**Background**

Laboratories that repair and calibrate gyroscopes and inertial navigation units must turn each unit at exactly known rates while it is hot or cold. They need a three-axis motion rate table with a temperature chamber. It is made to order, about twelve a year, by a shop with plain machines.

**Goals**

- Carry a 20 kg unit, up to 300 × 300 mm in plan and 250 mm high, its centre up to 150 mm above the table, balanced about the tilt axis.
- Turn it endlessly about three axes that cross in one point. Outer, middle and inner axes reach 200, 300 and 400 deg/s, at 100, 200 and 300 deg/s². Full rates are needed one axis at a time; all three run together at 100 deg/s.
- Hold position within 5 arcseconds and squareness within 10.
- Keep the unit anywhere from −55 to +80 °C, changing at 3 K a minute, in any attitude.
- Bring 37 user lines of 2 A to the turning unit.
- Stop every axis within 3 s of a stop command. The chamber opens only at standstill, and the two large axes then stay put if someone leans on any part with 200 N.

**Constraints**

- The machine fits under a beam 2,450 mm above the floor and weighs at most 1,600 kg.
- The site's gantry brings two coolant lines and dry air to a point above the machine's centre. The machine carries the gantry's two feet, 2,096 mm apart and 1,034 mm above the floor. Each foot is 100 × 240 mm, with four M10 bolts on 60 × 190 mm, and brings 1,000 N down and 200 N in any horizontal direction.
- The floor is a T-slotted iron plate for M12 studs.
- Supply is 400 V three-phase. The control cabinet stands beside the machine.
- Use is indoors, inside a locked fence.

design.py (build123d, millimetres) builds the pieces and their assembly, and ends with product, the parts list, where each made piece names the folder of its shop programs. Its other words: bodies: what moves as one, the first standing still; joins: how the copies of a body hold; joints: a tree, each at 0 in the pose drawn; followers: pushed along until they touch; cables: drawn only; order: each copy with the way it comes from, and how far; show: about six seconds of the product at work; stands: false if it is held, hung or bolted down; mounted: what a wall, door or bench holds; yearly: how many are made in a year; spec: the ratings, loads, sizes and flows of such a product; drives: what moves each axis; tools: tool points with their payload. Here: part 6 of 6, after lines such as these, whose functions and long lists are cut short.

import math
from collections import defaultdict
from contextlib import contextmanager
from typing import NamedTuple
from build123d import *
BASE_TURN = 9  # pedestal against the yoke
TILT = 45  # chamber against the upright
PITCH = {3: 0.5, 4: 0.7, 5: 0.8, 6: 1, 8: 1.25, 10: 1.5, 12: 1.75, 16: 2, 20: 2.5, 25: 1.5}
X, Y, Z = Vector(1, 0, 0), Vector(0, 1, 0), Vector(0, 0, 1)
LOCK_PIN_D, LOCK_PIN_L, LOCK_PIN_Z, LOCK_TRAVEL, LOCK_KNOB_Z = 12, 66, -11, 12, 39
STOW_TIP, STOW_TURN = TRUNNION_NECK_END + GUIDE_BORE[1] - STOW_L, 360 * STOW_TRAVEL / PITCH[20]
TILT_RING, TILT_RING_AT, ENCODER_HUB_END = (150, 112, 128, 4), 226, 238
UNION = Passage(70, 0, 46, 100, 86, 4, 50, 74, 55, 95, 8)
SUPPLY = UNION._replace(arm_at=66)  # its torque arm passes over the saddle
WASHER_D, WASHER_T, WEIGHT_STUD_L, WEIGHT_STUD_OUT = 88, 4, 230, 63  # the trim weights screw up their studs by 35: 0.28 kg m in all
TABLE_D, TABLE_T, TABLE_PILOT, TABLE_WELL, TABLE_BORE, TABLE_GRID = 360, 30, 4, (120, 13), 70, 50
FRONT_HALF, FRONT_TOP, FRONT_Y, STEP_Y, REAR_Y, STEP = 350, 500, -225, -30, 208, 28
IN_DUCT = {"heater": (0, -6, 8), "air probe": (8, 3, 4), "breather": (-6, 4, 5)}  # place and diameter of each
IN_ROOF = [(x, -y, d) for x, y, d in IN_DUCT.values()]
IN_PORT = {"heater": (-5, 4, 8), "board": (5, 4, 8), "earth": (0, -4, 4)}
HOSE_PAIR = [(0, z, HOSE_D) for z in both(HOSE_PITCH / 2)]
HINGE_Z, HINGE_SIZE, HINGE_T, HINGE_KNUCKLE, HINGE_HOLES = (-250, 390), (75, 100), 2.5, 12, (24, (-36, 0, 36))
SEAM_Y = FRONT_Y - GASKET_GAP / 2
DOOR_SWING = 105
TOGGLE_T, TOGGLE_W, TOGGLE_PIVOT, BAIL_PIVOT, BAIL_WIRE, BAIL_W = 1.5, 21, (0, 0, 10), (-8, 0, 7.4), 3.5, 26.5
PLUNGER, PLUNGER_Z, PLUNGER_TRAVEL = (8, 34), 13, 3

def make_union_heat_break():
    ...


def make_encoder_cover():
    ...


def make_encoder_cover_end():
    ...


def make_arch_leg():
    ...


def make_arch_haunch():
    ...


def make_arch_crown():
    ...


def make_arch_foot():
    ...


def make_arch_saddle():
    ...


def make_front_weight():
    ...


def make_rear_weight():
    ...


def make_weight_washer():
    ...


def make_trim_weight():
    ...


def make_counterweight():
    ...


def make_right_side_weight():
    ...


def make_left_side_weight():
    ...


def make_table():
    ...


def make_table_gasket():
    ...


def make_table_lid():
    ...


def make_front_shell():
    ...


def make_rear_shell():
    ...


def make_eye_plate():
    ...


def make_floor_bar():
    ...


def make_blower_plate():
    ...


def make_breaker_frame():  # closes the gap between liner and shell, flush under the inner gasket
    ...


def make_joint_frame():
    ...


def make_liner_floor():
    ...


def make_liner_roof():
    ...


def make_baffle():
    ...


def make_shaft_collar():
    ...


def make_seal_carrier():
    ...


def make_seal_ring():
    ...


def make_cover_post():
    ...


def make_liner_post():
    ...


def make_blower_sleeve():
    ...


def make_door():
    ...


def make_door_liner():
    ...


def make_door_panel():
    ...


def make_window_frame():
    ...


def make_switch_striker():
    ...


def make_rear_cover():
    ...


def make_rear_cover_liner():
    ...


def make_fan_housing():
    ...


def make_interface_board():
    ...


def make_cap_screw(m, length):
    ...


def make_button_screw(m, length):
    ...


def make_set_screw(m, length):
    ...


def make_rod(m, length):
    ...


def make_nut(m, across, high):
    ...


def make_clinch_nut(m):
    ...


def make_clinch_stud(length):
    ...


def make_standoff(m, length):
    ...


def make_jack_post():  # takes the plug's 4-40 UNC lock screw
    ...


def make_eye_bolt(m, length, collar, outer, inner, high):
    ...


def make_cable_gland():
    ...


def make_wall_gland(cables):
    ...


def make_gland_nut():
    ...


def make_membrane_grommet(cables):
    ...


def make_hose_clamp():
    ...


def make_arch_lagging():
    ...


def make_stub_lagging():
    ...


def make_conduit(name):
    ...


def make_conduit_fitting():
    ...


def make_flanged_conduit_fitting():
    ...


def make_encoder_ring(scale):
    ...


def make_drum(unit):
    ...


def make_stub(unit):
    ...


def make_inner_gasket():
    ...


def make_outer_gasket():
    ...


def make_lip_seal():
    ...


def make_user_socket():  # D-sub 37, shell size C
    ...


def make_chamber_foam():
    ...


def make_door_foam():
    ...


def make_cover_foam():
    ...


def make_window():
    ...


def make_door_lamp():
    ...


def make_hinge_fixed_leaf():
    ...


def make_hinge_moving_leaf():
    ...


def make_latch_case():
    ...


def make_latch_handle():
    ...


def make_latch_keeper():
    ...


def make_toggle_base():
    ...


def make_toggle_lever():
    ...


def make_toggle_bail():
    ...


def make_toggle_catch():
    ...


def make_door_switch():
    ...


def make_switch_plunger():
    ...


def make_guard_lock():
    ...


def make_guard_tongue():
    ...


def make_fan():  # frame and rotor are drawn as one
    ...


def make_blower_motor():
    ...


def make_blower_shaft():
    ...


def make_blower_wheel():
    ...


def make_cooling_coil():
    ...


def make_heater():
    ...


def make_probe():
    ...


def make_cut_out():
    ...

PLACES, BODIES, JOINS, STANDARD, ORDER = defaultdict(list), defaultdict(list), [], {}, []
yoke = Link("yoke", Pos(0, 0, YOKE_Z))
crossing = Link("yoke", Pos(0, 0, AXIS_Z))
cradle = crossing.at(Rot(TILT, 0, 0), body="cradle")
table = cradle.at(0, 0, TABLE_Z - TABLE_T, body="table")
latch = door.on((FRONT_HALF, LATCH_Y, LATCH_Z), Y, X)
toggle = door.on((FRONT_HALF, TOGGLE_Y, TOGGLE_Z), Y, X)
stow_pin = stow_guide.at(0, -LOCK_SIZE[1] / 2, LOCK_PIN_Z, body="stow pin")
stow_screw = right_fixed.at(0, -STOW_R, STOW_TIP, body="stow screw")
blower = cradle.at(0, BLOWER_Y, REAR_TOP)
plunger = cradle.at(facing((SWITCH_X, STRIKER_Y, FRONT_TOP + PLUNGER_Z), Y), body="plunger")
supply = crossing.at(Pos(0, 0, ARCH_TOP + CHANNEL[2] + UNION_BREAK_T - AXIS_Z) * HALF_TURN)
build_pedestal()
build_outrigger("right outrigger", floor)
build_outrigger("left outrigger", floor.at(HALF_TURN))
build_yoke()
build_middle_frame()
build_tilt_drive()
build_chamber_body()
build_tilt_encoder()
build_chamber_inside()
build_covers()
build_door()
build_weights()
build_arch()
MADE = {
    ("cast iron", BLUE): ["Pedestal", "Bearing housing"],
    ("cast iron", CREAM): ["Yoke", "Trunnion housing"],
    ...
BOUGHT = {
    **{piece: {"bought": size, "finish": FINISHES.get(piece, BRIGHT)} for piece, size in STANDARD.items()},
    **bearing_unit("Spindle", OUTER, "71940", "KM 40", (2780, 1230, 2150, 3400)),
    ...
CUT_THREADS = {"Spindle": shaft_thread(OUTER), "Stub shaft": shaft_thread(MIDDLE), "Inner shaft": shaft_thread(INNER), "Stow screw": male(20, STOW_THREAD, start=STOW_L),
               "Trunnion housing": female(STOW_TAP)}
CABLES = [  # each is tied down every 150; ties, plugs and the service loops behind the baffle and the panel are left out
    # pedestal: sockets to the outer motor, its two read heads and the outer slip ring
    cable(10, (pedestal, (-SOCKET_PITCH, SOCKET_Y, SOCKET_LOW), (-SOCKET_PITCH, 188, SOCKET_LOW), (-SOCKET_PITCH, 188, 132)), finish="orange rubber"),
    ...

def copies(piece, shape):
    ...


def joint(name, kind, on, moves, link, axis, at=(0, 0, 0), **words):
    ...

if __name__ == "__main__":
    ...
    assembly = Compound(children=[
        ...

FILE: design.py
        *copies("Tilt encoder ring", make_encoder_ring(TILT_RING)),  # Tilt encoder ring
        *copies("Union heat break", make_union_heat_break()),  # Union heat break
        *copies("Stub lagging", make_stub_lagging()),  # Stub lagging
        *copies("Rotary union drum", make_drum(UNION)),  # Rotary union drum
        *copies("Rotary union stub", make_stub(UNION)),  # Rotary union stub
        *copies("Encoder cover", make_encoder_cover()),  # Encoder cover
        *copies("Encoder cover end", make_encoder_cover_end()),  # Encoder cover end
        *copies("Liner floor", make_liner_floor()),  # Liner floor
        *copies("Liner roof", make_liner_roof()),  # Liner roof
        *copies("Shaft collar", make_shaft_collar()),  # Shaft collar
        *copies("Seal carrier", make_seal_carrier()),  # Seal carrier
        *copies("Lip seal", make_lip_seal()),  # Lip seal
        *copies("Seal ring", make_seal_ring()),  # Seal ring
        *copies("Clinch nut M5", make_clinch_nut(5)),  # Clinch nut M5
        *copies("Roof gland", make_wall_gland(IN_ROOF)),  # Roof gland
        *copies("Gland nut", make_gland_nut()),  # Gland nut
        *copies("Hose gland", make_wall_gland(HOSE_PAIR)),  # Hose gland
        *copies("Liner post", make_liner_post()),  # Liner post
        *copies("Floor bar", make_floor_bar()),  # Floor bar
        *copies("Rear shell", make_rear_shell()),  # Rear shell
        *copies("Blower plate", make_blower_plate()),  # Blower plate
        *copies("Joint frame", make_joint_frame()),  # Joint frame
        *copies("Eye plate", make_eye_plate()),  # Eye plate
        *copies("Chamber eye", make_eye_bolt(10, 17, 25, 45, 25, 45)),  # Chamber eye
        *copies("Clinch nut M4", make_clinch_nut(4)),  # Clinch nut M4
        *copies("Duct grommet", make_membrane_grommet(IN_DUCT.values())),  # Duct grommet
        *copies("Cable grommet", make_membrane_grommet(IN_PORT.values())),  # Cable grommet
        *copies("Hose grommet", make_membrane_grommet(HOSE_PAIR)),  # Hose grommet
        *copies("Foam plug", make_membrane_grommet([])),  # Foam plug
        *copies("Feed conduit", make_conduit("Feed conduit")),  # Feed conduit
        *copies("Hose conduit", make_conduit("Hose conduit")),  # Hose conduit
        *copies("Roof conduit", make_conduit("Roof conduit")),  # Roof conduit
        *copies("Probe conduit", make_conduit("Probe conduit")),  # Probe conduit
        *copies("Lead conduit", make_conduit("Lead conduit")),  # Lead conduit
        *copies("Door conduit", make_conduit("Door conduit")),  # Door conduit
        *copies("Cover conduit", make_conduit("Cover conduit")),  # Cover conduit
        *copies("Flanged conduit fitting", make_flanged_conduit_fitting()),  # Flanged conduit fitting
        *copies("Conduit fitting", make_conduit_fitting()),  # Conduit fitting
        *copies("Thin nut M20", make_nut(20, 30, 10)),  # Thin nut M20
        *copies("Front shell", make_front_shell()),  # Front shell
        *copies("Clinch nut M3", make_clinch_nut(3)),  # Clinch nut M3
        *copies("Cable gland", make_cable_gland()),  # Cable gland
        *copies("Thin nut M12", make_nut(12, 18, 6)),  # Thin nut M12
        *copies("Blower sleeve", make_blower_sleeve()),  # Blower sleeve
        *copies("Breaker frame", make_breaker_frame()),  # Breaker frame
        *copies("Chamber foam", make_chamber_foam()),  # Chamber foam
        *copies("Inner gasket", make_inner_gasket()),  # Inner gasket
        *copies("Outer gasket", make_outer_gasket()),  # Outer gasket
        *copies("Blower motor", make_blower_motor()),  # Blower motor
        *copies("Blower shaft", make_blower_shaft()),  # Blower shaft
        *copies("Blower wheel", make_blower_wheel()),  # Blower wheel
        *copies("Baffle", make_baffle()),  # Baffle
        *copies("Cooling coil", make_cooling_coil()),  # Cooling coil
        *copies("Heater", make_heater()),  # Heater
        *copies("Probe", make_probe()),  # Probe
        *copies("Thin nut M8", make_nut(8, 13, 4)),  # Thin nut M8
        *copies("Cut-out", make_cut_out()),  # Cut-out
        *copies("Table", make_table()),  # Table
        *copies("Table gasket", make_table_gasket()),  # Table gasket
        *copies("Table lid", make_table_lid()),  # Table lid
        *copies("User socket", make_user_socket()),  # User socket
        *copies("Jack post", make_jack_post()),  # Jack post
        *copies("Rear cover", make_rear_cover()),  # Rear cover
        *copies("Cover post", make_cover_post()),  # Cover post
        *copies("Rear cover liner", make_rear_cover_liner()),  # Rear cover liner
        *copies("Cover foam", make_cover_foam()),  # Cover foam
        *copies("Interface board", make_interface_board()),  # Interface board

        *copies("Fan housing", make_fan_housing()),  # Fan housing
        *copies("Fan stud", make_clinch_stud(35)),  # Fan stud
        *copies("Fan", make_fan()),  # Fan
        *copies("Door switch", make_door_switch()),  # Door switch
        *copies("Switch plunger", make_switch_plunger()),  # Switch plunger
        *copies("Door", make_door()),  # Door
        *copies("Door liner", make_door_liner()),  # Door liner
        *copies("Door panel", make_door_panel()),  # Door panel
        *copies("Window", make_window()),  # Window
        *copies("Window frame", make_window_frame()),  # Window frame
        *copies("Door lamp", make_door_lamp()),  # Door lamp
        *copies("Door foam", make_door_foam()),  # Door foam
        *copies("Switch striker", make_switch_striker()),  # Switch striker
        *copies("Hinge fixed leaf", make_hinge_fixed_leaf()),  # Hinge fixed leaf
        *copies("Hinge moving leaf", make_hinge_moving_leaf()),  # Hinge moving leaf
        *copies("Latch keeper", make_latch_keeper()),  # Latch keeper
        *copies("Latch case", make_latch_case()),  # Latch case
        *copies("Latch handle", make_latch_handle()),  # Latch handle
        *copies("Toggle base", make_toggle_base()),  # Toggle base
        *copies("Toggle lever", make_toggle_lever()),  # Toggle lever
        *copies("Toggle bail", make_toggle_bail()),  # Toggle bail
        *copies("Toggle catch", make_toggle_catch()),  # Toggle catch
        *copies("Guard lock", make_guard_lock()),  # Guard lock
        *copies("Guard tongue", make_guard_tongue()),  # Guard tongue
        *copies("Right side weight", make_right_side_weight()),  # Right side weight
        *copies("Left side weight", make_left_side_weight()),  # Left side weight
        *copies("Counterweight", make_counterweight()),  # Counterweight
        *copies("Front weight", make_front_weight()),  # Front weight
        *copies("Rear weight", make_rear_weight()),  # Rear weight
        *copies("Weight stud", make_rod(16, WEIGHT_STUD_L)),  # Weight stud
        *copies("Nut M16", make_nut(16, 24, 14.8)),  # Nut M16
        *copies("Weight washer", make_weight_washer()),  # Weight washer
        *copies("Trim weight", make_trim_weight()),  # Trim weight
        *copies("Arch crown", make_arch_crown()),  # Arch crown
        *copies("Arch saddle", make_arch_saddle()),  # Arch saddle
        *copies("Arch haunch", make_arch_haunch()),  # Arch haunch
        *copies("Arch leg", make_arch_leg()),  # Arch leg
        *copies("Arch foot", make_arch_foot()),  # Arch foot
        *copies("Arch lagging", make_arch_lagging()),  # Arch lagging
        *copies("Hose clamp", make_hose_clamp()),  # Hose clamp
        *copies("Supply union drum", make_drum(SUPPLY)),  # Supply union drum
        *copies("Supply union stub", make_stub(SUPPLY)),  # Supply union stub
        *copies("Button screw M3x6", make_button_screw(3, 6)),  # Button screw M3x6
        *copies("Button screw M4x8", make_button_screw(4, 8)),  # Button screw M4x8
        *copies("Button screw M4x10", make_button_screw(4, 10)),  # Button screw M4x10
        *copies("Button screw M4x12", make_button_screw(4, 12)),  # Button screw M4x12
        *copies("Button screw M4x20", make_button_screw(4, 20)),  # Button screw M4x20
        *copies("Button screw M4x30", make_button_screw(4, 30)),  # Button screw M4x30
        *copies("Button screw M5x8", make_button_screw(5, 8)),  # Button screw M5x8
        *copies("Button screw M5x10", make_button_screw(5, 10)),  # Button screw M5x10
        *copies("Button screw M5x12", make_button_screw(5, 12)),  # Button screw M5x12
        *copies("Button screw M6x12", make_button_screw(6, 12)),  # Button screw M6x12
        *copies("Cap screw M3x12", make_cap_screw(3, 12)),  # Cap screw M3x12
        *copies("Cap screw M3x25", make_cap_screw(3, 25)),  # Cap screw M3x25
        *copies("Cap screw M4x10", make_cap_screw(4, 10)),  # Cap screw M4x10
        *copies("Cap screw M4x12", make_cap_screw(4, 12)),  # Cap screw M4x12
        *copies("Cap screw M4x16", make_cap_screw(4, 16)),  # Cap screw M4x16
        *copies("Cap screw M4x22", make_cap_screw(4, 22)),  # Cap screw M4x22
        *copies("Cap screw M4x25", make_cap_screw(4, 25)),  # Cap screw M4x25
        *copies("Cap screw M4x30", make_cap_screw(4, 30)),  # Cap screw M4x30
        *copies("Cap screw M4x35", make_cap_screw(4, 35)),  # Cap screw M4x35
        *copies("Cap screw M5x8", make_cap_screw(5, 8)),  # Cap screw M5x8
        *copies("Cap screw M5x14", make_cap_screw(5, 14)),  # Cap screw M5x14
        *copies("Cap screw M5x16", make_cap_screw(5, 16)),  # Cap screw M5x16
        *copies("Cap screw M5x20", make_cap_screw(5, 20)),  # Cap screw M5x20
        *copies("Cap screw M5x28", make_cap_screw(5, 28)),  # Cap screw M5x28
        *copies("Cap screw M5x30", make_cap_screw(5, 30)),  # Cap screw M5x30
        *copies("Cap screw M5x40", make_cap_screw(5, 40)),  # Cap screw M5x40
        *copies("Cap screw M5x75", make_cap_screw(5, 75)),  # Cap screw M5x75
        *copies("Cap screw M6x14", make_cap_screw(6, 14)),  # Cap screw M6x14
        *copies("Cap screw M6x16", make_cap_screw(6, 16)),  # Cap screw M6x16
        *copies("Cap screw M6x20", make_cap_screw(6, 20)),  # Cap screw M6x20
        *copies("Cap screw M6x25", make_cap_screw(6, 25)),  # Cap screw M6x25
        *copies("Cap screw M6x30", make_cap_screw(6, 30)),  # Cap screw M6x30
        *copies("Cap screw M6x130", make_cap_screw(6, 130)),  # Cap screw M6x130
        *copies("Cap screw M8x20", make_cap_screw(8, 20)),  # Cap screw M8x20
        *copies("Cap screw M8x25", make_cap_screw(8, 25)),  # Cap screw M8x25
        *copies("Cap screw M8x30", make_cap_screw(8, 30)),  # Cap screw M8x30
        *copies("Cap screw M8x35", make_cap_screw(8, 35)),  # Cap screw M8x35
        *copies("Cap screw M8x55", make_cap_screw(8, 55)),  # Cap screw M8x55
        *copies("Cap screw M8x120", make_cap_screw(8, 120)),  # Cap screw M8x120
        *copies("Cap screw M8x130", make_cap_screw(8, 130)),  # Cap screw M8x130
        *copies("Cap screw M10x30", make_cap_screw(10, 30)),  # Cap screw M10x30
        *copies("Cap screw M10x35", make_cap_screw(10, 35)),  # Cap screw M10x35
        *copies("Cap screw M10x60", make_cap_screw(10, 60)),  # Cap screw M10x60
        *copies("Cap screw M10x120", make_cap_screw(10, 120)),  # Cap screw M10x120
        *copies("Cap screw M12x40", make_cap_screw(12, 40)),  # Cap screw M12x40
        *copies("Cap screw M12x55", make_cap_screw(12, 55)),  # Cap screw M12x55
        *copies("Set screw M4x8", make_set_screw(4, 8)),  # Set screw M4x8
        *copies("Set screw M6x10", make_set_screw(6, 10)),  # Set screw M6x10
        *copies("Set screw M8x25", make_set_screw(8, 25)),  # Set screw M8x25
        *copies("Set screw M20x20", make_set_screw(20, 20)),  # Set screw M20x20
        *copies("Standoff M3x10", make_standoff(3, 10)),  # Standoff M3x10
        *copies("Standoff M4x10", make_standoff(4, 10)),  # Standoff M4x10
        *copies("Standoff M4x40", make_standoff(4, 40)),  # Standoff M4x40
        *copies("Standoff M6x25", make_standoff(6, 25)),  # Standoff M6x25
        *copies("Standoff M6x105", make_standoff(6, 105)),  # Standoff M6x105
        *copies("Standoff M8x90", make_standoff(8, 90)),  # Standoff M8x90
    ])

product = {
    "name": "Three-axis rate table with temperature chamber",
    "yearly": 12,
    "pieces": {**{piece: {"folder": piece.lower().replace(" ", "_"), "material": material, "finish": finish, **({"threads": CUT_THREADS[piece]} if piece in CUT_THREADS else {})}
                  for (material, finish), pieces in MADE.items() for piece in pieces}, **BOUGHT},
    "bodies": dict(BODIES),
    "joins": JOINS,
    "joints": [
        joint("outer", "hinge", "pedestal", "yoke", yoke, Z),
        joint("middle", "hinge", "yoke", "cradle", crossing, X),
        joint("inner", "hinge", "cradle", "table", cradle, Z),
        joint("blower", "hinge", "cradle", "blower", blower, Z),
        joint("supply union", "hinge", "yoke", "supply stub", supply, -Z),
        joint("door", "hinge", "cradle", "door", cradle, -Z, (-FRONT_HALF - HINGE_KNUCKLE / 2, SEAM_Y, 0), range=[0, DOOR_SWING], holds_by=["Latch handle-1", "Latch keeper-1"],
              after={"outer": BASE_TURN, "outer stow": LOCK_TRAVEL, "middle": -TILT, "tilt stow": STOW_TURN, "latch": 90, "bail": 135}),
        joint("latch", "hinge", "door", "latch handle", latch, -Z, range=[0, 90], holds_by=["Latch handle-1", "Latch keeper-1"]),
        joint("toggle", "hinge", "door", "toggle lever", toggle, Y, TOGGLE_PIVOT, range=[0, 130], after={"bail": 135}, holds_by=["Toggle bail-1", "Toggle catch-1"]),
        joint("bail", "hinge", "toggle lever", "toggle bail", toggle, -Y, BAIL_PIVOT, range=[0, 150], holds_by="hand"),
        joint("door switch", "slide", "cradle", "plunger", plunger, -Z, range=[0, PLUNGER_TRAVEL], after={"outer": BASE_TURN, "outer stow": LOCK_TRAVEL, "middle": -TILT, "tilt stow": STOW_TURN, "latch": 90, "bail": 135, "door": 10}),
        joint("outer stow", "slide", "yoke", "stow pin", stow_pin, -Z, range=[0, LOCK_TRAVEL], after={"outer": BASE_TURN}, holds_by=["Thumb screw-1", "Stow guide-1"]),
        joint("tilt stow", "screw", "yoke", "stow screw", stow_screw, -Z, pitch=PITCH[20], range=[0, STOW_TURN], after={"middle": -TILT}),
    ],
    "followers": [{"joint": "door switch", "between": ["Switch plunger-1", "Switch striker-1"], "toward": 1}],
    # With the payload, the full run-up takes 410 N m for 2 s on the outer axis, 175 for 1.5 s on the middle and 5 on the inner. The middle holds 22 at the most against the payload's weight,
    # and 180 against the chamber's centrifugal moment with the outer axis at its full rate. When the two large axes turn together, the controller keeps each to 100 degrees a second: 90 N m between them.
    "drives": [
        {"joint": "outer", "by": ["Outer stator-1", "Outer rotor-1"], "rated": 300, "peak": 500, "speed": 200, "brake": False},
        {"joint": "middle", "by": ["Tilt stator-1", "Tilt rotor-1"], "rated": 185, "peak": 400, "speed": 300, "brake": False},
        {"joint": "inner", "by": ["Inner stator-1", "Inner rotor-1"], "rated": 9, "peak": 25, "speed": 400, "brake": False},
    ],
    "tools": [{"on": "Table-1", "at": table.point((0, 0, TABLE_T)), "payload_kg": 20}],
    # Rails, all from the control cabinet, which has their fuses, through nine M23 sockets on the pedestal, no two of which take the same plug:
    #   400 V three-phase from three servo drives: outer motor 16 A peak (socket A, direct); tilt motor 19 A peak (socket B, outer slip ring);
    #     inner motor 6 A peak (socket C, outer and tilt slip rings). Each has a screened cable of its own, 1.5 mm2 or, to the inner motor, 0.75, with earth and the winding's thermistor.
    #   230 V 13 A, fused at 16 A, from the heater's contactor and the temperature controller's solid-state relay: heater, in series with its cut-out (socket D, both slip rings, 3 x 1.5 mm2).
    #     The contactor holds only while the board's relay K1 does (socket G), and K1 only while the blower runs (J9) and the door is shut (J5).
    #   24 V 8 A from the cabinet's supply (socket D, both slip rings, 2 x 1.5 mm2): interface board J1, behind F1; on it J2 blower 3.8 A, J3 and J4 fans 0.2 A each,
    #     J8 window heater and lamp 1 A; the drip ring's heater 1.7 A through the inner slip ring; the three stow switches that turn with the yoke.
    #     Only J3, J4 and J8, which have one pin-out, take the same plug (XH 2); J2 is VH 2, J5 XH 4, J9 XH 3, J6 PH 2 and J7 PH 3.
    #   5 V 1.5 A from the drives' encoder inputs: two read heads an axis (sockets E, F and G, and the slip rings).
    #   Signals, 0.14 mm2: J6 and J7 Pt1000 probes to the temperature controller (socket G).
    #   User lines, 0.34 mm2 in ETFE good to 150 C, 1.1 across: 37 from sockets H and J through all three slip rings to the D-sub under the table, sized for 2 A in all of them at once.
    #   Earth: a slip-ring way of its own, and a stud or screw each on pedestal, yoke, chamber, baffle, door and rear cover.
    #   Stop: the stop button, the gate of the site's fence and both contacts of the guard lock (socket F) go to a two-channel safety relay. It commands safe stop 1: the drives brake
    #     at peak torque into their resistors, in under 2 s from full rate, and only then switch their torque off. If a drive or the mains fails, contactors that are closed at rest
    #     short the three motors through resistors. A standstill monitor keeps the gate locked until all axes stand. Like its kind, the machine has no friction brakes.
    #   Door: the guard lock's solenoid (24 V 0.3 A, socket F) is fed only at standstill, and only while the bush's switch sees the stow screw right in: that screw carries the open door.
    #     The switch in the labyrinth cover (socket E, with its 24 V) must see the stow pin home as well.
    #   Stow: a large axis is enabled only while the switch in its guide (socket F) sees the pin or the screw right out.
    "cables": CABLES,
    "order": ORDER,
    "show": [
        {"move": {"outer": BASE_TURN, "supply union": BASE_TURN, "middle": -TILT}, "seconds": 0.5},
        {"move": {"outer stow": LOCK_TRAVEL, "tilt stow": STOW_TURN, "latch": 90, "bail": 135}, "seconds": 0.3},
        {"move": {"door": 100}, "seconds": 0.6},
        {"move": {"inner": 180}, "seconds": 0.8},
        {"move": {"door": 0}, "seconds": 0.5},
        {"move": {"outer stow": 0, "tilt stow": 0, "latch": 0, "bail": 0}, "seconds": 0.3},
        {"move": {"outer": 360 + BASE_TURN, "supply union": 360 + BASE_TURN, "middle": 360 - TILT, "inner": 540}, "seconds": 3.6},
    ],
    "stands": False,
    # The wedges and step blocks only stand on the site's floor plate, under the machine's weight and its clamps
    "mounted": [f"{piece}-{k + 1}" for piece in ("Levelling wedge", "Step block", "Clamp stud") for k in range(len(PLACES[piece]))],
    "spec": {"grams": 1400000, "volts": 400, "watts": 8000, "hot": {"Heater-1": 250, "Foil heater-1": 40}},
}
